Subject: A new student cornet

Hello,

We supply school and youth bands, and need a B-flat cornet with three piston valves, silver plated like the rest of the section. We expect to make 3,000 a year.

It goes into our standard case with its mouthpiece in. The space is 420 mm long and 210 mm high, and the cornet should weigh no more than 1.4 kg. Children will carry it about on one finger.

It has to play at A = 440 in rooms from 20 to 30 °C, with the player setting the tuning. Notes on a single valve should be within 25 cents, and the player must be able to lower the sharp valve combinations while playing. For small hands, keep the buttons no more than 27 mm apart, their travel under 17 mm and the press under 3.5 N. A released valve should be up again within 0.05 s.

Players bring their own mouthpieces, so it must take the standard cornet shank: 8.6 mm at the tip, 1:20 taper on diameter. For marching, it must hold a lyre with a square stem of 4 mm to 3/16 inch.

It is blown at up to 0.15 bar and is always wet inside. Water must come out without taking anything apart, with a finger press of 6 N at most. For cleaning, children take out the valves and slides without tools, and a valve must not go back facing the wrong way.

We are an ordinary brass instrument works, with machining, presswork, sheet metal, tube drawing and bending, spinning, brazing, polishing, lacquering and plating. Foundries, forges, moulders, spring makers and rubber suppliers are close by. Our bender takes parallel tube only, down to a 20 mm centreline radius, and we can't draw tapered tube.

Regards,
Purchasing, band instruments

The designer's answer:

**1. What the pitch asks of the tube**

The harmonic series of B flat is built on 116.5 Hz. At 25 °C that is an acoustic length of 346 / (2 × 116.5) = 1.485 m. The mouthpiece's cup and throat supply part of it, so I estimate an air path of 1,377 mm. With that, the cornet would still be about 8 cents flat at 20 °C with the main slide home. I therefore make the main tubes and legs 4 mm shorter, which takes 8 mm off the path and raises the pitch by 8 / 1,485 = 0.54%, or 9 cents. That leaves 1,369 mm.

One, two and three semitones need 5.9, 12.2 and 18.9% more of the acoustic length: 88, 182 and 281 mm. The loops of valves 2, 1 and 3 add about 89, 190 and 285 mm.

**2. Folding it into the case**

A single long loop has three straights and two bows. With bows of 50 mm radius it is (1,369 − 314 − 100) / 3 + 100 = 418 mm long, which leaves 1 mm at each end of the case. Bows of 70 mm, the most that the height allows, bring it to 403 mm, and then both length and height are nearly used up.

I fold the tube once more. The leadpipe runs forward, a front bow turns it down, and the lower main tube takes it back. The main crook lifts it, the upper main tube brings it forward, and an entry bow leads into valve 3. The air leaves valve 1 through a rear bow into the bell. From mouthpiece to bell rim this is 380 mm. The bell is 125 mm across with its axis 125 mm above the bottom caps, so the height is 187 mm.

**3. Tube sizes**

The inner tubes are 12.7 × 0.5 mm brass, which gives a bore of 11.7 mm. They slide in 14 mm tubes bored to 12.75 mm, so one clearance of 0.05 mm serves both the greased legs and the bends soldered into the same tubes.

**4. Valves under small fingers**

- **Spacing.** The casings are 20 mm across and stand 24 mm apart. Their 23 mm caps clear each other by 1 mm.
- **Stroke.** It must exceed the 11.7 mm bore, or a port would see two passages at once. I take 15 mm.
- **Spring above or below.** A spring under the piston would fit, but it stands in the condensate, drops out at cleaning, and still needs a separate key against turning. I put it above, in a slotted barrel soldered to the piston. It stands on a nylon guide that passes through the barrel into notches in the casing.
- **One way only.** The guide's lugs are 3.8 and 2.3 mm wide, in notches of 4 and 2.5 mm. The wide lug can't enter the narrow notch. But the guide gives way on its spring, and with notches only 3 mm deep a valve half a turn out could still be pressed down and its cap screwed on. So the barrel carries a rigid key, 3.4 mm wide, that fits only the wide notch, and the notched casing reaches 32 mm up inside its baluster. A misplaced valve's guide stops on the casing's rim, 29 mm above its seat, and rises only 16 mm in its slots, so the valve stands 13 mm high. Should the guide tilt or give, the key still holds the valve 7 mm high. The cap's spigot is 4.5 mm long and the felt 2 mm thick, so the thread can't catch even with the felt pressed flat.
- **Force.** Ten coils of 0.5 mm stainless wire, 7.9 mm mean diameter, give 0.11 N/mm. Compressed by 17.5 to 32.5 mm, they push with 1.9 to 3.6 N. The moving parts weigh about 75 g, or 0.7 N, so the finger feels 1.2 to 2.9 N.

**5. Passages in the pistons**

Thin tube liners would make a lighter piston, but they turn far tighter than 20 mm and the bender can't form them. I cut the passages in solid nickel silver, at 11.3 mm to keep metal between them. The mean return force is about 2 N, so the valve rises in √(2 × 0.015 × 0.075 / 2) = 0.034 s before friction. The heavier piston is affordable.

**6. Bends the bender can't make**

The main crook has a 30 mm radius and is bent from tube. The valve crooks have 10 mm. There the outer fibre would stretch by 6.35 / 10 = 64%, and the bender refuses them anyway. The leadpipe and the bell's bow are tapered.

All but the main crook are pressed as two shells in ductile 70/30 brass and silver brazed. A butt seam in 0.5 mm sheet has too little area, so the edges are bevelled to lap by 1.5 mm within the wall. At handbook strengths the braze bears 1.5 × 150 = 225 N/mm and the annealed sheet 0.5 × 300 = 150 N/mm.

**7. Slides that correct the pitch**

Valves 1, 2 and 3 together should add 41.4% of 1,485 mm, or 615 mm. They add 564 mm. The missing 51 mm is 25.5 mm of draw, so the third slide travels 30 mm, from a rubber buffer to two locked nuts on a rod. A finger ring moves it, and a thumb saddle moves the first slide. The main and second slides stay put by friction: their legs are set 0.065 and 0.045 mm outward.

**8. Water, mouthpiece, lyre and carrying**

Sprung keys close drains on the front bow and the third crook. Air at 0.15 bar lifts a cork with only 0.015 × 10.8 = 0.16 N, and the springs hold it with 2 to 2.6 N. They are of 0.9 mm wire. With 1 mm wire the stiffer key would take 7.6 N at the middle of its handle; now it takes 7.6 × 0.9⁴ = 5.0 N.

The receiver takes 21 mm of the shank. The lyre socket is 5 mm square with a clamping screw.

A right-hand hook of 4 × 5 mm flat wire carries the cornet. Its 12.5 N weight at 22.6 mm gives 12.5 × 22.6 / 13.3 = 21 MPa, against a yield near 100 MPa after brazing. Wire 2.5 mm thick would bear about 50 MPa, a factor of only two before any jerk.

**Making 3,000 a year**

- **Turned brass:** mouthpiece, receiver, caps, balusters, straight knuckles, brace posts. Male threads that meet a shoulder get reliefs.
- **Casings:** turned from tube, ported, and honed after brazing, because heat moves the bores.
- **Pistons:** turned, ball-milled through their mouths, and ground once the barrel is on. The barrel's key is milled from a collar, and the valve's number, 1 to 3, is engraved beside it.
- **Drawn tube:** slide tubes and legs, cut to length; the second slide's are turned. The ends of the legs are eased.
- **Pressed shells:** small crooks, bent knuckles, entry bow, leadpipe, bell stem. Their edges are coined to the bevel.
- **Bell flare:** spun, bored for the stem, and rolled over a rim wire.
- **Investment cast:** key levers and saddles, whose shapes would need many cuts from bar.
- **Moulded:** valve guides.
- **Stems:** turned aluminium, to save moving mass.
- **Bought:** 12.5 × 1.5 mm O-rings, stretched over 12.7 mm legs as buffers.

**Assembly**

1. Braze the shell seams at 800 to 830 °C.
2. Braze casings, links, spacers and knuckles into a block at 620 to 655 °C, which leaves the seams solid. Soft solder the balusters on, and hone.
3. Soft solder the fixed legs, main tubes, entry bow, leadpipe and their braces.
4. Braze the flare to its stem and solder the rim. Push the bell into the outlet knuckle, swing it to its braces and solder it. Add the first slide's fixed tube and the brace that ties it to the bell's bow.
5. Solder up the slides in jigs that keep the legs parallel.
6. Buff, mask the sliding faces and threads, and silver plate.
7. Fit water keys, buffers, greased slides and stop nuts.
8. Pass each guide through its barrel, then add spring, stem and felt. Oil the valves and lower them in. Fit caps, pads, buttons and mouthpiece. Leak test and play test.

**Check against the brief**

- **Case:** met, 380 × 187 mm in 420 × 210 mm.
- **Mass:** met, 1.28 kg calculated against 1.4 kg.
- **A = 440 from 20 to 30 °C:** not yet shown at 20 °C. The shorter main tubes and legs gain 9 cents where 8 were missing, which leaves 1 cent in hand by estimate. So thin a margin is to be confirmed by playing; if it plays flat, they must be shortened again. Warmer rooms are met, with about 7 mm of draw at 25 °C and 13 mm at 30 °C, of 63 mm.
- **Single-valve notes within 25 cents:** missed in the lowest register, where I estimate 15 cents flat or more, up to 80 at the worst valved notes. Higher up I estimate 20 at most. The slides can't shorten the loops. The tapers of leadpipe and bell, then the loops, must be worked out afresh to raise these notes, which may upset the higher ones.
- **Lowering sharp combinations:** met, 30 mm of draw for 25.5 mm at 25 °C and about 28 mm at 30 °C.
- **Buttons:** spacing and travel met, 24 of 27 mm and 15 of 17 mm. The press is 2.9 N at the bottom before friction, for which 3.5 N leaves 0.6 N. That is to be measured, and the spring softened if friction takes more.
- **Return in 0.05 s:** 0.034 s calculated; to be tested with oil and friction.
- **Mouthpiece and lyre:** met. The 1:20 receiver takes 21 mm of the shank, and a 3/16 inch stem, 4.76 mm, enters the 5 mm socket. The screw reaches 1.5 mm into it, enough to clamp a 4 mm stem.
- **Tightness at 0.15 bar:** to be tested. The pistons seal by oil in 0.03 mm of clearance.
- **Always wet inside:** not shown. The nylon guide has 0.4 mm of room to swell lengthwise; that, and corrosion of the aluminium stem in its brass barrel, must be worked out. If either is too much, the guide must be of acetal, which swells less, or the stem of brass.
- **Draining:** met at the two keys, where the stiffer takes 5.0 of 6 N at the middle of its handle, 13.5 mm from the hinge. Missed at the first and second slides, which have no key and are pulled to empty them. Does the buyer accept that, or want a key on each, at more cost and weight?
- **Carrying on one finger:** the hook has a factor of nearly five at rest. Jerks, and the leadpipe wall under the hook, are to be tested.
- **Cleaning without tools:** met; top caps and knurled stop nuts unscrew by hand, and the slides pull out.
- **Valve facing the right way:** met. Unless its key is in the wide notch, a valve stands at least 7 mm high and its cap can't be screwed on. Two valves can still be swapped between casings; the numbers on their barrels tell them apart.

The model below has neither the reworked tapers and loops nor keys on the first and second slides. Its release waits for that work and for the buyer's answer.

Other weak spots, to be settled before release:

- The slanting passages open only an estimated 89 to 96% of each port. The effect must be worked out with the new tapers.
- The first slide has no end stop. It needs a rod and nuts like the third's.
- The second slide has only 12.5 mm of leg in its tubes. Its grip must be worked out, and the legs set further outward if it is weak.
- The coined shell edges are fragile until brazed, and need trays.
- The casing's lead-in leaves the guide and key of a misplaced valve only 0.15 mm of rim to stand on, which a forced cap may bruise. The lead-in must shrink from 0.9 to 0.5 mm, to leave 0.55 mm.

design.py (build123d, millimetres) builds the pieces and their assembly, and ends with product, the parts list, where each made piece names the folder of its shop programs. Its other words: bodies: what moves as one, the first standing still; joins: how the copies of a body hold; joints: a tree, each at 0 in the pose drawn; stops: copies that meet at the end of a range; springs: their two ends; order: each copy with the way it comes from, and how far; show: about six seconds of the product at work; stands: false if it is held, hung or bolted down; comes_out: pulls right out; yearly: how many are made in a year; spec: the ratings, loads, sizes and flows of such a product; turn: leaves its place by turning. Part 1 of 2:

FILE: design.py
"""B-flat cornet with three top-sprung piston valves. The second valve stands on the z axis, the bell points to +x."""
from itertools import pairwise
from math import ceil, cos, degrees, hypot, radians, sin, sqrt, tan

from build123d import *


# Tubing
TUBE, WALL, SLEEVE = 12.7, 0.5, 14
BORE = TUBE - 2 * WALL
PLAY = 0.05  # of slides and soldered laps, on diameter
SOCKET, FERRULE_BORE = TUBE + PLAY, TUBE + 2 * PLAY
LAP, END_GAP, LEG_EDGE = 4, 0.25, (0.15, 1)  # spigot of a crook or knuckle; room before the end of a leg, and its lead-in
SCARF = 3 * WALL  # lap of the shells' bevelled edges
SCARF_ROOM = {1: 0.4, -1: 0.2}  # the outer and the inner shell's bevel runs on past its mate's tip, which leaves a gap for the braze
MAIN_SPRUNG, SECOND_SPRUNG = 0.065, 0.045  # each leg of these slides stands outward by so much, and drags in its tube
CROOK_R, KNUCKLE_BEND, INLET_R = 10, 45, 9
FERRULE, BUFFER = 2 * (LAP + END_GAP), 1.5

# Valves: heights above the underside of the bottom caps
PITCH, STROKE = 24, 15
VALVE_X = (-PITCH, 0, PITCH)
CASING_D, CASING_BORE, BALUSTER_D = 20, 17, 21
CASING_FOOT, BOTTOM_SEAT, BALUSTER_Z, CASING_TOP, TOP_SEAT = 4, 9, 91, 123, 135.5
BOTTOM_THREAD, TOP_THREAD, FINE, RELIEF, UNDERCUT = 19, 20, 0.5, 1, 0.35
BALUSTER_BORE, TOP_TAPPED, CAP_TAPPED, CAP_FLOOR = TOP_THREAD - FINE, 5.5, 5.8, 2.2
CAP_D, CAP_H, CAP_SPIGOT, CAP_CEILING, PAD_SEAT, VENT_D = 23, 5.5, 4.5, 2, 4, 3
PAD_RECESS, PAD_D, PAD_HOLE, PAD_T, FELT_T = 15, 15.4, 6.5, 2, 2  # the pad is squeezed into its recess
STEM_D, STEM_HOLE, BUTTON_D, BUTTON_H = 5.5, 6.2, 16, 4.3
BUTTON_Z = TOP_SEAT + PAD_SEAT + PAD_T + STROKE
STUD_D, STUD_L, STUD_TAPPED, STUD_DRILLED = 3, 6, 7, 9
COLLAR_D, COLLAR_H, PLUG_D, PLUG_PITCH, PLUG_L, PLUG_RELIEF = 13, 2.5, 10, 0.75, 6, 1.5
PISTON_D, PISTON_FOOT, PISTON_TOP, PASSAGE, LEAD_IN = CASING_BORE - 0.03, 32, 85.5, 11.3, (0.9, 2)
HOLLOW_D, HOLLOW_H, FUNNEL_D = 15.4, 2.5, 14  # both ends of a piston are hollowed to 0.5 from its passages
BARREL_D, BARREL_HEAD, BARREL_BORE, BARREL_TAPPED = 11, 12, PLUG_D - PLUG_PITCH, 7
BARREL_Z, BARREL_TOP = PISTON_TOP - HOLLOW_H, TOP_SEAT + CAP_CEILING - FELT_T - COLLAR_H
GUIDE_Z, GUIDE_D, GUIDE_T, GUIDE_LIP, GUIDE_PLAY, GUIDE_STEP = 94, 19.1, 2.5, 1, 0.2, 3.8
SLOTS = ((1, 4), (-1, 2.5))  # (side, width) for the wide and the narrow lug of the guide, so that a piston seats one way only
SLOT_ENDS = (GUIDE_Z - 0.5 - BARREL_Z, GUIDE_Z + GUIDE_T + GUIDE_LIP + STROKE + 0.5 - BARREL_Z)
BARREL_KEY_W, BARREL_KEY_H, BARREL_KEY_Z = 3.4, 4, 116  # runs free in the wide notch; anywhere else it stands on the casing, and the cap can't catch
SPRING_D, SPRING_WIRE, SPRING_COILS, SPRING_FREE = 8.4, 0.5, 10, 48
SPRING_Z = GUIDE_Z + GUIDE_T
SPRING_L = BARREL_TOP - PLUG_L - SPRING_Z

# Ports as (bearing from +x, height, offset to the left), in the order: inlet, into the loop, out of the loop, outlet
LOW, HIGH, INLET_Z = 41, 41 + 2 * CROOK_R, 50
LINK_Z, LINK_Y = 49, 1.5  # link from the second valve to the first; links and outlet lie a little to the far side
SECOND_BEARING = -123
FIRST_LOW, FIRST_TILT = 42.3, 30
FIRST_HIGH = FIRST_LOW + 2 * CROOK_R * cos(radians(FIRST_TILT))
PORTS = {1: ((0, LINK_Z, LINK_Y), (-135, FIRST_HIGH, 0), (-90, FIRST_LOW, 0), (180, LOW, -LINK_Y)),
         2: ((0, LOW, LINK_Y), (SECOND_BEARING, LOW, LINK_Y), (SECOND_BEARING, HIGH, LINK_Y), (180, LINK_Z, -LINK_Y)),
         3: ((-90, INLET_Z, 0), (0, HIGH, 0), (0, LOW, 0), (180, LOW, -LINK_Y))}
# Where each passage turns inside its piston: straight on, into the loop, out of the loop
ELBOWS = {1: ((1, 1.5, 45), (1, -1.5, 71), (-2, 0, 57)),
          2: ((0.5, 1, 43), (1.5, -1, 57), (-1, 1, 70.5)),
          3: ((-1.5, -1, 44), (1, -1.5, 70.5), (0, 2, 57.5))}
COPE_D, ROOT = CASING_BORE + 0.2, 5  # a knuckle starts ROOT from the valve's axis and is coped just behind the bore
# Straight knuckles: how far the floor of the socket, and the mouth of each, lie from the valve's axis
SOCKET_FLOOR, OUTLET_END, SECOND_END, THIRD_ENDS = 10.7, 22, 23.5, (22, 16)

# Slides
KNUCKLE_RUN = (CASING_D / 2 + CROOK_R) * sin(radians(KNUCKLE_BEND))
FIRST_Y = -CASING_D / 2 * sin(radians(KNUCKLE_BEND)) - CROOK_R * (1 - cos(radians(KNUCKLE_BEND)))
FIRST_TUBE, SECOND_COLLAR, SECOND_LEG = 45.5, LAP + 1, SECOND_END - SOCKET_FLOOR - END_GAP
FIRST_L = FERRULE + BUFFER + FIRST_TUBE
THIRD_X, THIRD_THROW = 150, 30
THIRD_UPPER, THIRD_LOWER = THIRD_X - PITCH - THIRD_ENDS[0] - BUFFER, THIRD_X - PITCH - THIRD_ENDS[1] - 2 * END_GAP
THIRD_LEG = THIRD_X - PITCH - SOCKET_FLOOR - LAP - END_GAP
MAIN_Y, MAIN_LOW, MAIN_HIGH, MAIN_MOUTH = -35, 23, 83, -31.5
MOUTH_D, MOUTH_L, ENTRY_R, ENTRY_X = 15.2, 2, 12, PITCH + INLET_R + FERRULE
MAIN_UPPER, MAIN_LOWER, MAIN_LEG, BOW_LAP = ENTRY_X - MAIN_MOUTH, 75, 72, 7
# The third slide's stop, on the far side: a rod through two posts, and two nuts that lock each other
POST_X, POST_D, NUT_D, NUT_H = (41, 53), 6, 7, 3
ROD_Y, ROD_D, ROD_PLAY, ROD_THREAD, ROD_EDGE = 11.5, 3, 0.2, 12, 0.4
NUT_X = POST_X[1] + POST_D / 2 + THIRD_THROW
ROD_X = POST_X[0] - POST_D / 2
ROD_L = NUT_X + 2 * NUT_H + 1 - ROD_X

# Mouthpiece and leadpipe
LEAD_Y, LEAD_Z, RECEIVER_X, RECEIVER_L, RECEIVER_D = -20, 121.5, -139.5, 46, 11.5
SHANK_TIP, TAPER, SHANK_IN, TAPER_L = 8.6, 1 / 20, 21, 23  # standard cornet shank, 8.6 at the tip, 1:20
MOUTHPIECE_L, RIM_D, CUP_D = 60, 26.5, 16.5
THROAT, THROAT_Z, BACKBORE = 3.8, 46, 7.9  # the backbore is one cone from the throat to the tip
LEAD_X, BOW_X, BOW_R = RECEIVER_X + TAPER_L, 61, hypot(LEAD_Y - MAIN_Y, LEAD_Z - MAIN_LOW) / 2
VENTURI, BOW_BORE = 8.2, 11.5
LEAD_BORES = (VENTURI, VENTURI, 10.3, 10.9, BOW_BORE, BOW_BORE, BORE, BORE)  # at the ends of each straight and bend

# Bell
BELL_X, BELL_Y, BELL_Z = -102, 32, 125
TAIL_RADII, TAIL_BACK, TAIL_RISE = (49, 35.5, 50), 19, 14
TAIL_BORES = (14.5, 12.8, 12.5, 12, BORE, BORE, BORE)  # at the ends of each straight and bend, from the stem back to the valve
BELL_LINE = [(TAIL_BORES[0] / 2, 0), (8.55, 62), (11.55, 154), (13.6, 193), (16, 230), (17.9, 248), (21.6, 266), (25, 275), (30, 285),
             (37.5, 294), (47, 300), (60.7, 303.5)]  # inside radius, length
STEM_L, STEM_END_D = 268, 44  # a cylinder through the sloping wall is the scarf on which the flare is brazed, and buffed flush
STEM_STATIONS = (0, 10, 30, 62, 90, 120, 154, 180, 200, 220, 236, 248, 256, 262, 265, STEM_L)
FLARE_START, FLARE_BORE = STEM_L - 2 * SCARF, STEM_END_D + 2 * PLAY
RIM_WIRE, RIM_LEAN, RIM_CURL = 2, 8, 270

# Fittings
HOOK_R, HOOK_X, HOOK_BAR, SADDLE_X, SADDLE_BAR, BAR_EDGE = 10.35, 53, (4, 5), -55.5, (2, 6), 0.8
RING_X, RING_D, RING_BORE, RING_W = 71, 24, 20.5, 4
SADDLE_R = (RING_D - SADDLE_BAR[0]) / 2
FOOT_W, FOOT_T, FOOT_BEVEL = 6, 0.8, 55
FOOT_SEAT = SLEEVE / 2 + FOOT_T + RING_D / 2
LYRE_W, LYRE_H, LYRE_DEEP, LYRE_COPE, LYRE_SOCKET = 8, 10, 12, 3.6, 5  # takes a marching lyre's square stem of 4 mm to 3/16 inch
LYRE_SEAT, LYRE_SCREW_L, LYRE_HEAD = 12, 5, (7, 2.2)
SPACER_Z, SLIDE_BRACE_X, STAY_X = (24, 79.5), 92.5, (-86, 40)

# Water keys: origin on the hinge, +x toward the handle, +y away from the tube
HINGE_H, KEY_FLOOR, KEY_GAP, CHEEK, TAPPED_CHEEK, KEY_OPEN = 8, -6.8, 12, 1.1, 2.8, 14
SEAT_L, SEAT_DEEP, HEEL_X, HEEL_W = 12, 1.5, 4.4, 3.2  # the saddle's foot, and the heel that lands on it when the key is open
WEB, PADDLE_T, PADDLE_W, PADDLE_AT = 2.4, 1.4, 8, (9, 3.7)
HUB_D, HUB_BORE, HUB_L, PIN_D, SCREW_D, SCREW_PITCH, SCREW_HEAD = 4, 2.5, KEY_GAP - 0.4, 2.4, 2, 0.4, (4.2, 1.4)
PIN_L, SCREW_L, SCREW_SLOT, RUN_OUT = CHEEK + KEY_GAP, CHEEK + KEY_GAP + TAPPED_CHEEK, (0.6, 1.2), 0.8
NIPPLE_D, NIPPLE_H, DRAIN_D, CORK_D, CORK_T, KEY_CUP_D, KEY_CUP_H, KEY_CUP_FLOOR = 8, 2.2, 2.5, 8, 3, 9.2, 1.8, 0.8
LIP_D, CORK_SEAT = 3.7, NIPPLE_H - 0.35  # the spring beds the cork on a narrow lip
CUP_BACK = CORK_SEAT + CORK_T + KEY_CUP_FLOOR
KEY_WIRE, COIL_R, COIL_PITCH, KEY_LEGS, KEY_LEG_ANGLES, KEY_PRELOAD = 0.9, 2.7, 1.05, (7.3, 9), (-35, -5.3), 25
KEY_WIND = 3 * 360 + 180 + KEY_LEG_ANGLES[0] - KEY_LEG_ANGLES[1]
# Radius of the tube's crest, angles of drain and hinge from the lowest point, tip of the handle
BOW_D = BOW_BORE + 2 * WALL
MAIN_KEY = (BOW_R + BOW_D / 2, 16, 34, (27.5, -1.5))
THIRD_KEY = (CROOK_R + TUBE / 2, 36, 77, (22.5, -4))

# Bent pieces: a number is a straight, a pair is a bend (radius, degrees to the left)
CROOK = [LAP, (CROOK_R, 180), LAP]
KNUCKLE = [CASING_D / 2 - ROOT, (CROOK_R, KNUCKLE_BEND), LAP]
ELBOW = [CASING_D / 2 - ROOT, (CROOK_R, 90), KNUCKLE_RUN - CROOK_R + LAP]
INLET = [-MAIN_Y - INLET_R - ROOT, (INLET_R, 90), LAP]
ENTRY_BOW = [LAP, (ENTRY_R, 90), MAIN_HIGH - INLET_Z - 2 * ENTRY_R, (ENTRY_R, 90), LAP]
# One radius, for the bender's clamp needs a straight between two
MAIN_CROOK = [FERRULE / 2, ((MAIN_HIGH - MAIN_LOW) / 2 + MAIN_SPRUNG, 180), FERRULE / 2]
LEADPIPE = [RECEIVER_L - TAPER_L, BOW_X - RECEIVER_X - RECEIVER_L, (BOW_R, 90), (BOW_R, 45), (BOW_R, 45), BOW_X - MAIN_MOUTH - MAIN_LOWER, BOW_LAP]
HOOK = [13, (HOOK_R, 163), 8]
THUMB_SADDLE = [3, (SADDLE_R, -14), 6, (SADDLE_R, 184), 9]


def tail_moves():
    """The bell's bow: down the back, then up a ramp that ends in the outlet knuckle."""
    (top, low, last), rise = TAIL_RADII, radians(TAIL_RISE)
    ramp = (top + TAIL_BACK + low - hypot(BELL_Y - LINK_Y, BELL_Z - LOW) - (low + last) * (1 - cos(rise))) / sin(rise)
    end = -PITCH - SOCKET_FLOOR - (BELL_X - top + low + (low + last) * sin(rise) + ramp * cos(rise))
    return [(top, 90), TAIL_BACK, (low, 90 + TAIL_RISE), ramp, (last, -TAIL_RISE), end]


def seat_r(line, length):
    """Radius of a foot on a tapered tube, whose inside runs through (radius, length) points."""
    (r0, z0), (r1, z1) = next(pair for pair in pairwise(line) if pair[1][1] >= length)
    return ceil((r0 + (r1 - r0) * (length - z0) / (z1 - z0) + WALL) * 40) / 40


def bell_r(x): return seat_r(BELL_LINE, x + 3 - BELL_X)
def lead_r(x): return seat_r([(VENTURI / 2, RECEIVER_X + RECEIVER_L), (LEAD_BORES[2] / 2, BOW_X)], x + 3)


# Feet as (length, radius of their tube, height of underside and top over its axis)
SADDLE_FOOT, RING_FOOT = ((length, SLEEVE / 2, 6.3, 8.8) for length in (15, 22))
HOOK_FOOT = (18, lead_r(BOW_X - 3), 4.7, 6.3)

# Braces as (distance of the two axes, their radii, angle between them, foot and post diameter)
STAY_SPAN = hypot(BELL_Y - LEAD_Y, BELL_Z - LEAD_Z)
TAIL_WAY = Vector(0, LINK_Y - BELL_Y, LOW - BELL_Z).normalized()
FIRST_FROM_TAIL = Vector(0, -CASING_D / 2 - CROOK_R - BELL_Y, FIRST_LOW - BELL_Z)
SPACER = (PITCH, CASING_D / 2, CASING_D / 2, 0, 7, 5)
SLIDE_BRACE = (2 * CROOK_R, SLEEVE / 2, SLEEVE / 2, 0, 4.5, 2.5)
MAIN_BRACE = (-MAIN_Y, CASING_D / 2, SLEEVE / 2, 90, 8, 4.5)
TAIL_BRACE = (FIRST_FROM_TAIL.cross(TAIL_WAY).length, TUBE / 2 + 0.1, SLEEVE / 2, -TAIL_RISE, 8, 4.5)  # from the bell's bow to the first slide's tube
REAR_LEAD_BRACE, LEAD_BRACE = ((-LEAD_Y, BALUSTER_D / 2, lead_r(x), 90, 6, 4) for x in (-PITCH, PITCH))
REAR_BRACE, FRONT_BRACE = ((BELL_Y, BALUSTER_D / 2, bell_r(x), 90, 9, 5) for x in (-PITCH, PITCH))
REAR_STAY, FRONT_STAY = ((STAY_SPAN, lead_r(x), bell_r(x), 0, 8, 5) for x in STAY_X)


def outline(*corners):
    """A face through (x, y) corners; a third number rounds that corner."""
    with BuildSketch() as sketch:
        Polygon(*[c[:2] for c in corners], align=None)
        for x, y, *radius in corners:
            if radius:
                fillet(sketch.vertices().sort_by_distance((x, y, 0))[0], *radius)
    return sketch.face()


def turned(*corners):
    """A piece revolved about z from (radius, height) corners."""
    with BuildPart() as piece:
        revolve(Plane.XZ * outline(*corners), Axis.Z)
    return piece.part


def tube(outside, bore, length):
    with BuildPart() as piece:
        with BuildSketch():
            Circle(outside / 2)
            Circle(bore / 2, mode=Mode.SUBTRACT)
        extrude(amount=length)
    return piece.part


def stretches(moves, start=(0, 0), hand=1):
    """The straights and bends of a bent piece, heading +x at the start; hand -1 mirrors them."""
    at, way, edges = Vector(start), Vector(1, 0), []
    for move in moves:
        with BuildLine():
            edge = JernArc(at, way, move[0], hand * move[1]) if isinstance(move, tuple) else Line(at, at + way * move)
        at, way = edge @ 1, edge % 1
        edges.append(edge.edge())
    return edges


def route(moves, start=(0, 0), hand=1):
    with BuildLine() as line:
        add(stretches(moves, start, hand))
    return line.wire()


def pipe(path, outside, wall):
    with BuildPart() as piece:
        with BuildSketch(Plane(path @ 0, z_dir=path % 0)):
            Circle(outside / 2)
            Circle(outside / 2 - wall, mode=Mode.SUBTRACT)
        sweep(path=path)
    return piece.part


def bent_bar(moves, section):
    with BuildPart() as piece:
        with BuildSketch(Plane.YZ):
            RectangleRounded(*section, BAR_EDGE)
        sweep(path=route(moves))
    return piece.part


def scarf(bore, hand):
    """Root and tip of a shell's bevelled edge, beside and above its axis. Hand 1 laps outside its mate, hand -1 inside."""
    r, ends = (bore + WALL) / 2, ((-hand, -SCARF / 2 - SCARF_ROOM[hand]), (hand, SCARF / 2))
    return [Vector(r + side * WALL / 2, 0).rotate(Axis.Z, degrees(arc / r)) for side, arc in ends]


def half_ring(bore, hand):
    with BuildSketch() as sketch:
        with BuildLine():
            root, tip = [ThreePointArc(p, (0, -p.length), (-p.X, p.Y)) for p in scarf(bore, hand)]
            Line(root @ 0, tip @ 0)
            Line(root @ 1, tip @ 1)
        make_face()
    return sketch.face()


def shell(moves, start, hand=1):
    """Half of a tight bend. The bender stops at R 20, so these are pressed as two shells, brazed on a scarf and balled out"""
    section = Pos(start) * (Plane.YZ * half_ring(BORE, hand))
    with BuildPart() as piece:
        sweep(section, route(moves, start, hand))
    return piece.part


def tapered(moves, bores, hand, section=half_ring, start=(0, 0)):
    """Half of a bent cone. The shop draws no tapered tube and bends none, so it is pressed as two shells and brazed on a scarf"""
    edges, sections = stretches(moves, start, hand), [section(bore, hand) for bore in bores]
    with BuildPart() as piece:
        for edge, ends in zip(edges, pairwise(sections)):
            planes = [Plane(edge @ t, x_dir=(edge % t).rotate(Axis.Z, 90), z_dir=edge % t) for t in (0, 1)]
            sweep([plane * end for plane, end in zip(planes, ends)], edge, multisection=True)
    return piece.part


def coped(part, *axes):
    """Notched to lie flush with the bore of the valves that stand at axes."""
    with BuildPart() as piece:
        add(part)
        with Locations(*axes):
            Cylinder(COPE_D / 2, 2 * TUBE, mode=Mode.SUBTRACT)
    return piece.part


def port(bearing, height, offset):
    """A plane on the valve's axis that looks out through a port."""
    turn = Rot(0, 0, bearing)
    return Plane(turn * Pos(0, offset, height) * Plane.YZ.location)


# Valve block
def casing_blank():
    thread, spigot = BOTTOM_THREAD / 2, (BALUSTER_BORE - PLAY) / 2
    return turned((CASING_BORE / 2, CASING_FOOT), (thread - 0.4, CASING_FOOT), (thread, CASING_FOOT + 0.4), (thread, BOTTOM_SEAT - RELIEF),
                  (thread - UNDERCUT, BOTTOM_SEAT - RELIEF), (thread - UNDERCUT, BOTTOM_SEAT), (CASING_D / 2, BOTTOM_SEAT), (CASING_D / 2, BALUSTER_Z),
                  (spigot, BALUSTER_Z), (spigot, CASING_TOP), (CASING_BORE / 2 + LEAD_IN[0], CASING_TOP), (CASING_BORE / 2, CASING_TOP - LEAD_IN[1]))


def casing(valve):
    with BuildPart() as piece:
        add(casing_blank())
        with BuildSketch(*[port(*p) for p in PORTS[valve]]):
            Circle(SOCKET / 2)
        extrude(amount=CASING_D, mode=Mode.SUBTRACT)
        with BuildSketch(Plane.XY.offset(GUIDE_Z)):  # notches for the guide
            for side, width in SLOTS:
                with Locations((0, side * CASING_D / 2)):
                    Rectangle(width, CASING_D / 2)
        extrude(amount=CASING_TOP - GUIDE_Z, mode=Mode.SUBTRACT)
    return piece.part


def make_first_casing(): return casing(1)
def make_second_casing(): return casing(2)
def make_third_casing(): return casing(3)

def make_baluster():
    r, bore, top = BALUSTER_D / 2, BALUSTER_BORE / 2, TOP_SEAT - BALUSTER_Z
    beads = [(r, 1.8), (r - 0.3, 2.3), (r + 0.1, 3.1, 1), (r + 0.1, 4, 1), (r - 0.3, 4.7), (r + 0.15, 5.6, 1), (r - 0.3, 6.8, 2), (r, 11, 10)]
    return turned((bore, 0), (r, 0), *beads, (r, top - 3), (r + 0.3, top - 2.5), (r + 0.3, top),
                  (TOP_THREAD / 2, top), (TOP_THREAD / 2, top - TOP_TAPPED), (bore, top - TOP_TAPPED))


def make_link():
    return coped(Pos(ROOT - 2, LINK_Y) * Rot(0, 90, 0) * tube(TUBE, BORE, PITCH - 2 * (ROOT - 2)), (0, 0), (PITCH, 0))


def socket_blank(end, bore=SOCKET):
    return turned((BORE / 2, ROOT - 2), (TUBE / 2, ROOT - 2), (TUBE / 2, CASING_D / 2), (SLEEVE / 2, CASING_D / 2), (SLEEVE / 2, end),
                  (bore / 2, end), (bore / 2, SOCKET_FLOOR), (BORE / 2, SOCKET_FLOOR))


def socket(end, offset=0):
    """A straight knuckle: its shoulder stands on the casing, and its socket takes the next tube."""
    with BuildPart() as piece:
        add(socket_blank(end))
        with Locations((-offset, 0, 0)):
            Cylinder(COPE_D / 2, 2 * TUBE, rotation=(90, 0, 0), mode=Mode.SUBTRACT)
    return piece.part


def make_outlet_knuckle(): return socket(OUTLET_END, -LINK_Y)
def make_second_tube(): return socket(SECOND_END, LINK_Y)
def make_upper_third_knuckle(): return socket(THIRD_ENDS[0])
def make_lower_third_knuckle(): return socket(THIRD_ENDS[1])
def make_knuckle_left_half(): return coped(shell(KNUCKLE, (ROOT, 0)), (0, 0))
def make_knuckle_right_half(): return coped(shell(KNUCKLE, (ROOT, 0), -1), (0, 0))
def make_elbow_left_half(): return coped(shell(ELBOW, (ROOT, 0)), (0, 0))

def make_elbow_right_half(): return coped(shell(ELBOW, (ROOT, 0), -1), (0, 0))
def make_inlet_left_half(): return coped(shell(INLET, (ROOT, 0)), (0, 0))
def make_inlet_right_half(): return coped(shell(INLET, (ROOT, 0), -1), (0, 0))


# Pistons and what rides on them
def passages(valve):
    """The six mouths of a piston, each as a plane at its passage's elbow that looks out through the mouth."""
    inlet, into, back, outlet = (port(*p).from_local_coords((0, 0, sqrt(CASING_BORE**2 / 4 - p[2] ** 2))) for p in PORTS[valve])
    up = Vector(0, 0, STROKE)
    pairs = (inlet, outlet), (inlet + up, into + up), (back + up, outlet + up)
    return [Plane(elbow, z_dir=mouth - Vector(elbow)) for elbow, pair in zip(ELBOWS[valve], pairs) for mouth in pair]


def piston_blank(d=PISTON_D):
    r, hollow = d / 2, HOLLOW_D / 2
    return turned((0, PISTON_FOOT + HOLLOW_H), (hollow, PISTON_FOOT + HOLLOW_H), (hollow, PISTON_FOOT), (r - 0.3, PISTON_FOOT), (r, PISTON_FOOT + 0.5),
                  (r, PISTON_TOP - 0.5), (r - 0.3, PISTON_TOP), (hollow, PISTON_TOP), (hollow, BARREL_Z), (FUNNEL_D / 2, BARREL_Z),
                  (0, BARREL_Z - FUNNEL_D / 2 * tan(radians(31))))


def piston(valve):
    """The passages are cut in the solid, in place of brazed liners that the bender can't form"""
    with BuildPart() as piece:
        add(piston_blank())
        with Locations(*ELBOWS[valve]):
            Sphere(PASSAGE / 2 + 0.01, mode=Mode.SUBTRACT)
        for mouth in passages(valve):
            with BuildSketch(mouth):
                Circle(PASSAGE / 2)
            extrude(amount=CASING_D, mode=Mode.SUBTRACT)
    return piece.part


def make_first_piston(): return piston(1)
def make_second_piston(): return piston(2)
def make_third_piston(): return piston(3)


def barrel_blank():
    bore, flange, r, top = BARREL_BORE / 2, (HOLLOW_D - PLAY) / 2, BARREL_D / 2, BARREL_TOP - BARREL_Z
    return turned((bore, 0), (flange, 0), (flange, HOLLOW_H), (r, HOLLOW_H), (r, top - BARREL_TAPPED - 3), (BARREL_HEAD / 2, top - BARREL_TAPPED),
                  (BARREL_HEAD / 2, top), (bore, top))


def make_spring_barrel():
    """Its flange is soldered down on the ledge in the piston's top; the slots and the key are then cut in line with the passages. The valve's engraved number isn't drawn."""
    with BuildPart() as piece:
        add(barrel_blank())
        with Locations((0, 0, BARREL_TOP - BARREL_Z)):
            Hole(PLUG_D / 2, BARREL_TAPPED)
        with BuildSketch(Plane.XY.offset(BARREL_KEY_Z - BARREL_Z)):  # the key, on the side of the wide slot
            with Locations((0, GUIDE_D / 2)):
                Rectangle(BARREL_KEY_W, GUIDE_D - BARREL_D + 1)
            Circle(GUIDE_D / 2, mode=Mode.INTERSECT)
        extrude(amount=BARREL_KEY_H)
        for side, width in SLOTS:
            with BuildSketch(Plane.XZ):
                with Locations((0, sum(SLOT_ENDS) / 2)):
                    SlotCenterToCenter(SLOT_ENDS[1] - SLOT_ENDS[0], width, rotation=90)
            extrude(amount=-side * BARREL_D, mode=Mode.SUBTRACT)
    return piece.part


def make_valve_guide():
    (_, wide), (_, narrow) = SLOTS
    with BuildPart() as piece:
        with BuildSketch():
            Rectangle(narrow - GUIDE_PLAY, GUIDE_D)
            with Locations((0, GUIDE_D / 2 - GUIDE_STEP)):
                Rectangle(wide - GUIDE_PLAY, GUIDE_D)
            Circle(GUIDE_D / 2, mode=Mode.INTERSECT)
        extrude(amount=GUIDE_T + GUIDE_LIP)
        with Locations((0, 0, GUIDE_T + GUIDE_LIP)):  # the spring sits in this recess and keeps the guide central
            Hole(SPRING_D / 2 + 0.15, GUIDE_LIP)
    return piece.part


def make_valve_spring(): return tube(SPRING_D, SPRING_D - 2 * SPRING_WIRE, SPRING_L)


def make_stem():
    plug, collar, top = PLUG_D / 2, COLLAR_D / 2, BUTTON_Z - BARREL_TOP
    with BuildPart() as piece:
        add(turned((0, -PLUG_L), (plug - 0.6, -PLUG_L), (plug, 0.6 - PLUG_L), (plug, -PLUG_RELIEF), (plug - 0.5, -PLUG_RELIEF), (plug - 0.5, 0),
                   (collar, 0), (collar, COLLAR_H), (STEM_D / 2, COLLAR_H), (STEM_D / 2, top), (0, top)))  # the collar's knurl isn't drawn
        with Locations((0, 0, top)):
            Hole(STUD_D / 2, STUD_TAPPED)
            Hole((STUD_D - FINE) / 2, STUD_DRILLED)
    return piece.part


def make_button():
    stud, r = STUD_D / 2, BUTTON_D / 2
    return turned((0, -STUD_L), (stud - 0.4, -STUD_L), (stud, 0.4 - STUD_L), (stud, -RELIEF), (stud - UNDERCUT, -RELIEF), (stud - UNDERCUT, 0),
                  (r, 0, 0.4), (r, 2.2, 3), (r - 2.4, BUTTON_H, 3), (0, BUTTON_H))


def make_top_cap():
    thread, r, recess = TOP_THREAD / 2, CAP_D / 2, PAD_RECESS / 2
    return turned((CASING_BORE / 2, -CAP_SPIGOT), (thread - 0.4, -CAP_SPIGOT), (thread, 0.4 - CAP_SPIGOT), (thread, -RELIEF), (thread - UNDERCUT, -RELIEF),
                  (thread - UNDERCUT, 0), (r - 0.7, 0), (r, 0.7, 1), (r, 3.2, 2.5), (recess + 1.8, CAP_H - 0.7), (recess + 1.5, CAP_H), (recess, CAP_H), (recess, PAD_SEAT),
                  (STEM_HOLE / 2, PAD_SEAT), (STEM_HOLE / 2, CAP_CEILING), (CASING_BORE / 2, CAP_CEILING))


def make_bottom_cap():
    thread, r, sleeve, tapped = BOTTOM_THREAD / 2, CAP_D / 2, CASING_D / 2 + 0.2, BOTTOM_SEAT - CAP_TAPPED
    return turned((VENT_D / 2, 0), (3, 0), (3.7, 0.7), (r, 0.7, 1), (r, 3.5, 1.5), (sleeve, 4.8, 1), (sleeve, BOTTOM_SEAT), (thread, BOTTOM_SEAT),
                  (thread, tapped), (thread - FINE / 2, tapped), (thread - FINE / 2, CAP_FLOOR), (VENT_D / 2, CAP_FLOOR))


def make_felt(): return tube(COLLAR_D, STEM_D, FELT_T)
def make_cap_pad(): return tube(PAD_D, PAD_HOLE, PAD_T)


# Slides
def leg_corners(length):
    r, (ease, lead) = TUBE / 2, LEG_EDGE
    return [(r - ease, 0), (r, lead), (r, length - lead), (r - ease, length)]


def sleeve(length): return tube(SLEEVE, SOCKET, length)
def leg(length): return turned((BORE / 2, 0), *leg_corners(length), (BORE / 2, length))
def crook(hand): return shell(CROOK, (-LAP, -hand * CROOK_R), hand)
def entry_bow(hand): return shell(ENTRY_BOW, (-LAP, hand * (INLET_Z - MAIN_HIGH) / 2), hand)
def make_ferrule(): return tube(SLEEVE, FERRULE_BORE, FERRULE)
def make_upper_main_tube(): return sleeve(MAIN_UPPER)
def make_lower_main_tube(): return sleeve(MAIN_LOWER)
def make_first_tube(): return sleeve(FIRST_TUBE)
def make_upper_third_tube(): return sleeve(THIRD_UPPER)
def make_lower_third_tube(): return sleeve(THIRD_LOWER)
def make_main_leg(): return leg(MAIN_LEG)
def make_first_leg(): return leg(FIRST_L - FERRULE)
def make_third_leg(): return leg(THIRD_LEG)
def make_main_crook(): return pipe(route(MAIN_CROOK), TUBE, WALL)
def make_crook_half(): return crook(1)
def make_crook_inner_half(): return crook(-1)
def make_entry_bow_half(): return entry_bow(1)
def make_entry_bow_inner_half(): return entry_bow(-1)
def make_mouth_ring(): return turned((SLEEVE / 2 + PLAY / 2, 0), (MOUTH_D / 2, 0), (MOUTH_D / 2, MOUTH_L, 0.3), (SLEEVE / 2 + PLAY / 2, MOUTH_L))


def make_second_leg():
    """Leg and ferrule in one; the crook's spigot is soldered down on the floor of the socket."""
    r, seat = TUBE / 2, SECOND_COLLAR - LAP
    return turned((BORE / 2, -SECOND_LEG), (r - LEG_EDGE[0], -SECOND_LEG), (r, LEG_EDGE[1] - SECOND_LEG), (r, 0), (SLEEVE / 2, 0), (SLEEVE / 2, SECOND_COLLAR),
                  (FERRULE_BORE / 2, SECOND_COLLAR), (FERRULE_BORE / 2, seat), (BORE / 2, seat))


def post_blank():
    r, foot = POST_D / 2, SLEEVE / 2
    return turned((0, foot - 1.2), (r + 0.5, foot - 1.2), (r + 0.5, foot + 0.4), (r, foot + 0.9), (r, ROD_Y + r + 0.5, 1.5), (0, ROD_Y + r + 0.5))


def make_stop_post():
    """Stands on a tube whose axis is x."""
    with BuildPart() as piece:
        add(post_blank())
        Cylinder(SLEEVE / 2, 2 * POST_D, rotation=(0, 90, 0), mode=Mode.SUBTRACT)
        with Locations((0, 0, ROD_Y)):
            Cylinder((ROD_D + ROD_PLAY) / 2, 2 * POST_D, rotation=(0, 90, 0), mode=Mode.SUBTRACT)
    return piece.part


def make_stop_rod(): return turned((0, 0), (ROD_D / 2 - ROD_EDGE, 0), (ROD_D / 2, ROD_EDGE), (ROD_D / 2, ROD_L - ROD_EDGE), (ROD_D / 2 - ROD_EDGE, ROD_L), (0, ROD_L))
def make_stop_nut(): return tube(NUT_D, ROD_D, NUT_H)  # the knurl isn't drawn


def drain_way(key, hand=1): return Vector(sin(radians(key[1])), hand * cos(radians(key[1])))


def drained(part, centre, key, hand=1):
    """With the drain hole of a water key through the outer wall of its bend."""
    crest, way = key[0], drain_way(key, hand)
    with BuildPart() as piece:
        add(part)
        with BuildSketch(Plane(Vector(centre) + way * (crest - 2), z_dir=way)):
            Circle(DRAIN_D / 2)
        extrude(amount=3, mode=Mode.SUBTRACT)
    return piece.part


def make_drain_crook_left_half(): return drained(make_crook_half(), (0, 0), THIRD_KEY)
def make_drain_crook_right_half(): return drained(make_crook_inner_half(), (0, 0), THIRD_KEY, -1)


def make_buffer():
    with BuildPart() as piece:
        Torus(SLEEVE / 2, BUFFER / 2)
    return piece.part


# Mouthpiece, leadpipe and bell
def make_mouthpiece():
    outside = [(SHANK_TIP / 2, 0), ((SHANK_TIP + 30 * TAPER) / 2, 30), (4.1, 31), (4.1, 32.2), (5, 33.2), (5, 42.6, 10), (9.2, 46.8), (10, 46.8, 0.4),
               (10, 50.5), (10.8, 50.5, 0.4), (10.8, 52), (RIM_D / 2, 52, 0.8), (RIM_D / 2, MOUTHPIECE_L, 1.5)]
    inside = [(CUP_D / 2, MOUTHPIECE_L, 1.5), (7.5, 55, 5), (THROAT / 2, 52.4, 3), (THROAT / 2, THROAT_Z), (BACKBORE / 2, 0)]
    return turned(*outside, *inside)


def make_receiver():
    r, socket, mouth = RECEIVER_D / 2, (VENTURI + PLAY) / 2 + WALL, SHANK_TIP + SHANK_IN * TAPER - 0.02  # the shank wedges by 0.02
    return turned((mouth / 2, 0), (r - 0.3, 0), (r + 0.5, 0.8, 1.5), (r + 0.5, 4.6, 1.5), (r, 5.4), (r + 0.3, 5.9), (r + 0.3, 6.7), (r, 7.2),
                  (r, RECEIVER_L - 1.5), (r + 0.2, RECEIVER_L - 1.2), (r + 0.2, RECEIVER_L), (socket, RECEIVER_L), (socket, TAPER_L),
                  ((mouth - TAPER_L * TAPER) / 2, TAPER_L))


def leadpipe(hand): return drained(tapered(LEADPIPE, LEAD_BORES, hand), (BOW_X - LEAD_X, hand * BOW_R), MAIN_KEY, hand)
def make_leadpipe_left_half(): return leadpipe(1)
def make_leadpipe_right_half(): return leadpipe(-1)


def bell_line(rolled=True):
    """The inside of the bell from its bow to the rim; before the rim is rolled its metal stands out as a flange."""
    edge, rim = Vector(cos(radians(RIM_LEAN)), sin(radians(RIM_LEAN))), Vector(BELL_LINE[-1])
    with BuildLine() as line:
        Spline(*BELL_LINE, tangents=((0.02, 1), edge))
        if rolled:
            JernArc(rim, edge, RIM_WIRE / 2 + WALL, -RIM_CURL)
        else:
            Line(rim, rim + edge * radians(RIM_CURL) * (RIM_WIRE + WALL) / 2)
    return line.wire()


def bell_bore(length): return 2 * (bell_line().order_edges()[0] & Plane.XZ.offset(-length)).X


def bell_wall(rolled=True):
    """The section of the flare."""
    horn, rim = inside = bell_line(rolled).order_edges()
    behind = lambda edge, t: edge @ t + (edge % t).rotate(Axis.Z, -90) * WALL
    with BuildSketch() as sketch:
        with BuildLine():
            add(inside)
            throat = Line(horn @ 0, horn @ 0 + (WALL, 0))
            Spline(throat @ 1, *[behind(horn, k / 60) for k in range(1, 61)], tangents=(horn % 0, horn % 1))
            (ThreePointArc if rolled else Polyline)(behind(horn, 1), behind(rim, 0.5), behind(rim, 1))
            Line(behind(rim, 1), rim @ 1)
        make_face()
        split(bisect_by=Plane.XZ.offset(-FLARE_START), keep=Keep.BOTTOM)
    return sketch.face()


def bell_stem(hand):
    """Half of the stem, along -x, and of the bow."""
    sections = [Plane.YZ.offset(-length) * half_ring(bell_bore(length), hand) for length in STEM_STATIONS]
    with BuildPart() as piece:
        loft(sections)
        Cylinder(STEM_END_D / 2, 3 * STEM_L, rotation=(0, 90, 0), mode=Mode.INTERSECT)
        add(tapered(tail_moves(), TAIL_BORES, hand))
    return piece.part


def make_bell_stem_left_half(): return bell_stem(1)
def make_bell_stem_right_half(): return bell_stem(-1)


def make_bell(rolled=True):
    with BuildPart() as piece:
        revolve(Plane.XZ * bell_wall(rolled), Axis.Z)
        Cylinder(FLARE_BORE / 2, 3 * STEM_L, mode=Mode.SUBTRACT)
    return piece.part


RIM_R = BELL_LINE[-1][0] + (RIM_WIRE / 2 + WALL) * sin(radians(RIM_LEAN))
RIM_Z = BELL_LINE[-1][1] - (RIM_WIRE / 2 + WALL) * cos(radians(RIM_LEAN))
RIM_HOOP = 359


def make_rim_wire():
    with BuildPart() as piece:
        with BuildSketch(Plane.XZ):
            with Locations((RIM_R, 0)):
                Circle(RIM_WIRE / 2)
        revolve(axis=Axis.Z, revolution_arc=RIM_HOOP)
    return piece.part


# Braces and fittings
def brace_blank(span, first, second, angle, foot, post):
    r, neck = foot / 2, (foot - post) / 2 + 0.6
    low, high = round(sqrt(first**2 - r**2) - 0.2, 1), round(span - sqrt(second**2 - r**2) + 0.2, 1)
    return turned((0, low), (r, low), (r, first + 0.5), (post / 2, first + neck), (post / 2, span - second - neck), (r, span - second - 0.5), (r, high), (0, high))


def brace(span, first, second, angle, foot, post):
    """A post whose feet are coped to two tubes; the first lies along x through the origin."""
    with BuildPart() as piece:
        add(brace_blank(span, first, second, angle, foot, post))
        Cylinder(first, 2 * foot, rotation=(0, 90, 0), mode=Mode.SUBTRACT)
        with Locations(Location((0, 0, span), (0, 0, angle))):
            Cylinder(second, 2 * foot, rotation=(0, 90, 0), mode=Mode.SUBTRACT)
    return piece.part


def make_spacer(): return brace(*SPACER)
def make_slide_brace(): return brace(*SLIDE_BRACE)
def make_main_brace(): return brace(*MAIN_BRACE)
def make_tail_brace(): return brace(*TAIL_BRACE)
def make_rear_leadpipe_brace(): return brace(*REAR_LEAD_BRACE)
def make_leadpipe_brace(): return brace(*LEAD_BRACE)
def make_rear_bell_brace(): return brace(*REAR_BRACE)
def make_front_bell_brace(): return brace(*FRONT_BRACE)
def make_rear_stay(): return brace(*REAR_STAY)
def make_front_stay(): return brace(*FRONT_STAY)

def make_finger_hook(): return bent_bar(HOOK, HOOK_BAR)
def make_thumb_saddle(): return bent_bar(THUMB_SADDLE, SADDLE_BAR)


def make_finger_ring():
    return turned((RING_BORE / 2, -RING_W / 2, 0.5), (RING_D / 2, -RING_W / 2, 0.7), (RING_D / 2, RING_W / 2, 0.7), (RING_BORE / 2, RING_W / 2, 0.5))


def foot(length, r, low, high, cradle=True):
    """Lies on a tube whose axis is x; ring and saddle lie in its cradle, the hook on its top."""
    with BuildPart() as piece:
        with BuildSketch(Plane.XZ):
            with Locations((0, (low + high) / 2)):
                Trapezoid(length, high - low, 90 - FOOT_BEVEL)
        extrude(amount=FOOT_W / 2, both=True)
        Cylinder(r, length, rotation=(0, 90, 0), mode=Mode.SUBTRACT)
        if cradle:
            with Locations((0, 0, FOOT_SEAT)):
                Cylinder(RING_D / 2, FOOT_W, rotation=(90, 0, 0), mode=Mode.SUBTRACT)
    return piece.part


def make_foot(): return foot(*SADDLE_FOOT)
def make_ring_foot(): return foot(*RING_FOOT)
def make_hook_foot(): return foot(*HOOK_FOOT, cradle=False)


def on_tube(blank, d):
    """A fitting whose foot is coped to a tube that lies along x, with its crest at z = 0."""
    with BuildPart() as piece:
        add(blank)
        with Locations((0, 0, -d / 2)):
            Cylinder(d / 2, d, rotation=(0, 90, 0), mode=Mode.SUBTRACT)
    return piece.part


def knob_blank(): return turned((0, -0.6), (2.4, -0.6), (2.4, 0.5), (1.4, 1.4), (2.5, 2.5, 1.8), (2.5, 5.5, 2.2), (0, 5.5))
def make_pull_knob(): return on_tube(knob_blank(), TUBE)

def make_lyre_box():
    with BuildPart() as piece:
        Box(LYRE_W, LYRE_H, LYRE_DEEP)
        Box(LYRE_SOCKET, LYRE_H, LYRE_SOCKET, mode=Mode.SUBTRACT)
        Cylinder(STUD_D / 2, LYRE_DEEP, align=(Align.CENTER, Align.CENTER, Align.MIN), mode=Mode.SUBTRACT)
        with Locations((0, 0, -LYRE_COPE - LYRE_SEAT / 2)):
            Cylinder(LYRE_SEAT / 2, LYRE_H, rotation=(90, 0, 0), mode=Mode.SUBTRACT)
    return piece.part


def make_lyre_screw():
    r, head, high = STUD_D / 2, LYRE_HEAD[0] / 2, LYRE_HEAD[1]
    return turned((0, -LYRE_SCREW_L), (r - 0.4, -LYRE_SCREW_L), (r, 0.4 - LYRE_SCREW_L), (r, -RELIEF), (r - UNDERCUT, -RELIEF), (r - UNDERCUT, 0),
                  (head, 0, 0.4), (head, high), (0, high))  # the head's knurl isn't drawn


# Water keys
def over_drain(key):
    """The tube's crest at the drain hole, seen from the hinge."""
    crest, drain, hinge, tip = key
    return Pos(0, -crest - HINGE_H) * Rot(0, 0, hinge - drain) * Pos(0, crest)


def lever(key):
    crest, drain, hinge, tip = key
    at = lambda x, y: (over_drain(key) * Pos(x, y)).position
    midway = lambda y: Vector(0, crest + y).rotate(Axis.Z, (hinge - drain) / 2) - (0, crest + HINGE_H)
    under = lambda x, y: (x, y - PADDLE_T)
    heel = Vector(HEEL_X, KEY_FLOOR + HEEL_W / 2).rotate(Axis.Z, KEY_OPEN)
    side = KEY_CUP_D / 2 + 0.05
    with BuildSketch() as handle:
        with BuildLine():
            spine = Spline((0, 4.4), PADDLE_AT, tip)
            Spline(under(0, 4.4), under(*PADDLE_AT), under(*tip))
            Line((0, 4.4), under(0, 4.4))
            Line(tip, under(*tip))
        make_face()
    with BuildPart() as piece:
        extrude(handle.sketch, PADDLE_W, both=True)
        with BuildSketch(Plane.XZ):
            with Locations(((tip[0] + 4.5) / 2, 0)):
                Ellipse((tip[0] - 4.7) / 2, PADDLE_W / 2)
        extrude(amount=20, both=True, mode=Mode.INTERSECT)
        with BuildSketch():
            with BuildLine():
                back = Spline(at(0, CUP_BACK + 1.1), midway(10.7), (0, 4.2), *[spine @ t - (0, 0.15) for t in (0.3, 0.55)], spine @ 0.85 - (0, 0.7))
                ThreePointArc(back @ 1, (PADDLE_AT[0], 0.2), (3.5, -1))
                Line((3.5, -1), (-2.5, 0))
                ThreePointArc((-2.5, 0), midway(7.4), at(side, CUP_BACK - KEY_CUP_H))
                Polyline(at(side, CUP_BACK - KEY_CUP_H), at(side, CUP_BACK), at(0, CUP_BACK), back @ 0)
            make_face()
            Circle(3.2)
            SlotCenterPoint(heel / 2, heel, HEEL_W)
        extrude(amount=WEB / 2, both=True)
        Cylinder((HUB_D + PLAY) / 2, WEB, mode=Mode.SUBTRACT)
    return piece.part


def make_hinge_tube(): return tube(HUB_D, HUB_BORE, HUB_L)
def make_main_key_lever(): return lever(MAIN_KEY)
def make_third_key_lever(): return lever(THIRD_KEY)


def key_saddle(crest, d):
    """Two cheeks on a foot that is hollowed to the bend of a tube of diameter d."""
    near, end, sole = KEY_GAP / 2 + CHEEK, SEAT_L / 2, -HINGE_H - SEAT_DEEP
    with BuildPart() as piece:
        with BuildSketch(Plane.XY.offset(-near)):
            add(outline((-end, sole), (end, sole), (end, KEY_FLOOR, 0.5), (2.8, KEY_FLOOR, 1), (2.8, 2.8, 2.7),
                        (-2.8, 2.8, 2.7), (-2.8, KEY_FLOOR, 1), (-end, KEY_FLOOR, 0.5)))
        extrude(amount=SCREW_L)
        with Locations((0, KEY_FLOOR + 10)):
            Box(20, 20, KEY_GAP, mode=Mode.SUBTRACT)
        with Locations((0, -HINGE_H - crest)):
            Torus(crest - d / 2, d / 2, rotation=(0, 0, -90), mode=Mode.SUBTRACT)
        with Locations(Plane.XY.offset(-near).reverse()):
            Hole(HUB_BORE / 2, PIN_L)
            Hole(SCREW_D / 2 + PLAY, PIN_L + RUN_OUT)  # clears the end of the screw's thread
            Hole(SCREW_D / 2, SCREW_L)
    return piece.part


def make_main_key_saddle(): return key_saddle(MAIN_KEY[0], BOW_D)
def make_third_key_saddle(): return key_saddle(THIRD_KEY[0], TUBE)


def key_spring_ends():
    """Tips and roots of the two legs: the first stands on the saddle, the second presses under the handle."""
    ends = []
    for length, angle, side, z in zip(KEY_LEGS, KEY_LEG_ANGLES, (-1, 1), (KEY_WIND / 360 * COIL_PITCH, 0)):
        ends.append([Vector(x, side * COIL_R, WEB / 2 + KEY_WIRE / 2 + 0.1 + z).rotate(Axis.Z, angle) for x in (length, 0)])
    return ends


def make_key_spring():
    ends = key_spring_ends()
    with BuildPart() as piece:
        with Locations((0, 0, (ends[0][1].Z + ends[1][1].Z) / 2)):
            Cylinder(COIL_R + KEY_WIRE / 2 + 0.02, ends[0][1].Z - ends[1][1].Z + KEY_WIRE + 0.04)
            Cylinder(COIL_R - KEY_WIRE / 2 - 0.02, 10, mode=Mode.SUBTRACT)
        for (tip, root), length in zip(ends, KEY_LEGS):
            with BuildSketch(Plane(root, z_dir=tip - root)):
                Circle(KEY_WIRE / 2)
            extrude(amount=length)
    return piece.part


def screw_corners(thread=SCREW_D):
    """The shoulder of the plain shank tightens on the tapped cheek, so that the lever stays free."""
    head, high = SCREW_HEAD[0] / 2, SCREW_HEAD[1] + 0.1
    return [(0, -SCREW_L), (thread / 2, -SCREW_L), (thread / 2, -PIN_L), (PIN_D / 2, -PIN_L), (PIN_D / 2, 0.1), (head, 0.1), (head, high - 0.2), (head - 0.2, high), (0, high)]


def make_hinge_screw():
    with BuildPart() as piece:
        add(turned(*screw_corners()))
        with Locations((0, 0, SCREW_HEAD[1])):
            Box(2 * SCREW_HEAD[0], *SCREW_SLOT, mode=Mode.SUBTRACT)
    return piece.part


def nipple_blank():
    r = NIPPLE_D / 2
    return turned((DRAIN_D / 2, -1.6), (r, -1.6), (r, NIPPLE_H - 1.1), (LIP_D / 2 + 0.3, NIPPLE_H - 0.6), (LIP_D / 2, NIPPLE_H), (DRAIN_D / 2, NIPPLE_H))


def make_nipple(): return on_tube(nipple_blank(), BOW_D)


def make_crook_nipple():
    with BuildPart() as piece:
        add(nipple_blank())
        with Locations((0, 0, -THIRD_KEY[0])):
            Torus(CROOK_R, TUBE / 2, rotation=(90, 0, 0), mode=Mode.SUBTRACT)
    return piece.part


def make_key_cup():
    r, seat = KEY_CUP_D / 2, (CORK_D + PLAY) / 2
    return turned((0, 0), (r, 0), (r, -KEY_CUP_H), (seat, -KEY_CUP_H), (seat, -KEY_CUP_FLOOR), (0, -KEY_CUP_FLOOR))


def make_cork():
    with BuildPart() as piece:
        Cylinder(CORK_D / 2, CORK_T, align=(Align.CENTER, Align.CENTER, Align.MIN))
    return piece.part


# Places
X, Y, Z = Vector(1, 0, 0), Vector(0, 1, 0), Vector(0, 0, 1)
FLIP = Rot(180, 0, 0)


def flat(at, heading, toward):
    return Plane(at, x_dir=heading, z_dir=heading.cross(toward)).location


def along(at, way, across=Z):
    return Plane(at, x_dir=across, z_dir=way).location


def on_port(valve, k, hand):
    bearing, height, _ = PORTS[valve][k]
    return Pos(VALVE_X[valve - 1], 0, height) * Rot(0, 0, bearing) * (Rot() if hand > 0 else FLIP)


def on_valves(z): return [Pos(x, 0, z) for x in VALVE_X]
def way(place, v): return (place * Pos(v)).position - place.position
def socket_at(valve, k): return Pos(VALVE_X[valve - 1], 0, 0) * port(*PORTS[valve][k]).location
def out(place, z): return place * Pos(0, 0, z)


KNUCKLE_AT = on_port(1, 1, -1)
MAIN = [along((MAIN_MOUTH, MAIN_Y, z), X) for z in (MAIN_HIGH, MAIN_LOW)]
FIRST = [along((-PITCH - KNUCKLE_RUN, y, z), -X) for y, z in ((FIRST_Y, FIRST_HIGH), (-CASING_D / 2 - CROOK_R, FIRST_LOW))]
SECOND_WAY = X.rotate(Axis.Z, SECOND_BEARING)
SECOND = [along(out(socket_at(2, k), SECOND_END).position, SECOND_WAY) for k in (2, 1)]
THIRD = [along((THIRD_X, 0, z), -X) for z in (HIGH, LOW)]
FIRST_CROOK = flat((FIRST[0].position + FIRST[1].position) / 2 - X * FIRST_L, -X, FIRST[0].position - FIRST[1].position)
SECOND_CROOK = flat((SECOND[0].position + SECOND[1].position) / 2 + SECOND_WAY * SECOND_COLLAR, SECOND_WAY, Z)
THIRD_CROOK = flat((THIRD_X, 0, LOW + CROOK_R), X, -Z)
ENTRY = flat((ENTRY_X, MAIN_Y, (MAIN_HIGH + INLET_Z) / 2), X, Z)
LEAD = flat((LEAD_X, LEAD_Y, LEAD_Z), X, Vector(0, MAIN_Y - LEAD_Y, MAIN_LOW - LEAD_Z))
BOW_CENTRE = LEAD * Pos(BOW_X - LEAD_X, BOW_R)
HOOK_SEAT = LEAD * Pos(HOOK_X + HOOK[0] / 2 - LEAD_X, 0) * Rot(90, 0, 0)
BELL = along((BELL_X, BELL_Y, BELL_Z), X)
TAIL = flat((BELL_X, BELL_Y, BELL_Z), -X, TAIL_WAY)
RAMP = stretches(tail_moves())[3]
TAIL_FOOT = TAIL * Pos(RAMP @ 0 + RAMP % 0 * ((FIRST_FROM_TAIL.dot(TAIL_WAY) - (RAMP @ 0).Y) / (RAMP % 0).Y)) * Rot(0, 0, TAIL_RISE)
STAY_WAY = Vector(0, BELL_Y - LEAD_Y, BELL_Z - LEAD_Z).normalized()
LYRE = BOW_CENTRE * Pos(BOW_R - 0.1, 0, LEAD_BORES[3] / 2 + WALL + LYRE_COPE)
KEYS = [centre * Rot(0, 0, -key[2]) * Pos(0, key[0] + HINGE_H) for centre, key in ((BOW_CENTRE, MAIN_KEY), (THIRD_CROOK, THIRD_KEY))]
SADDLES = [KEYS[0], KEYS[1] * Rot(0, 180, 0)]
DRAINS = [place * over_drain(key) * Rot(-90, 0, 0) for place, key in zip(KEYS, (MAIN_KEY, THIRD_KEY))]
SADDLE_AT, RING_AT = Pos(SADDLE_X, FIRST_Y, FIRST_HIGH), Pos(RING_X, 0, HIGH)
SADDLE_LEAN = sum(move[1] for move in THUMB_SADDLE if isinstance(move, tuple))
SADDLE_EYE = route(THUMB_SADDLE).edges().filter_by(GeomType.CIRCLE).sort_by(SortBy.LENGTH)[-1].arc_center
SADDLE = SADDLE_AT * Pos(0, 0, FOOT_SEAT) * Rot(90, 0, 90 - SADDLE_LEAN) * Pos(-SADDLE_EYE)

if __name__ == "__main__":
    def copies(piece, places): return [place * piece for place in places]
    def sprung(pair, by, z): return [place * Pos(side * by, 0, z) for place, side in zip(pair, (1, -1))]

    assembly = Compound(children=[
        Pos(-PITCH, 0, 0) * make_first_casing(),  # First casing-1
        Pos(0, 0, 0) * make_second_casing(),  # Second casing-1
        Pos(PITCH, 0, 0) * make_third_casing(),  # Third casing-1
        *copies(make_baluster(), on_valves(BALUSTER_Z)),  # Baluster
        *copies(make_link(), [Pos(-PITCH, 0, LINK_Z), Pos(0, 0, LOW)]),  # Link
        *copies(make_spacer(), [along((x, 0, z), X) for x in VALVE_X[:2] for z in SPACER_Z]),  # Spacer
        KNUCKLE_AT * make_knuckle_left_half(),  # Knuckle left half-1
        KNUCKLE_AT * FLIP * make_knuckle_right_half(),  # Knuckle right half-1
        socket_at(1, 3) * make_outlet_knuckle(),  # Outlet knuckle-1
        socket_at(3, 1) * make_upper_third_knuckle(),  # Upper third knuckle-1
        socket_at(3, 2) * make_lower_third_knuckle(),  # Lower third knuckle-1
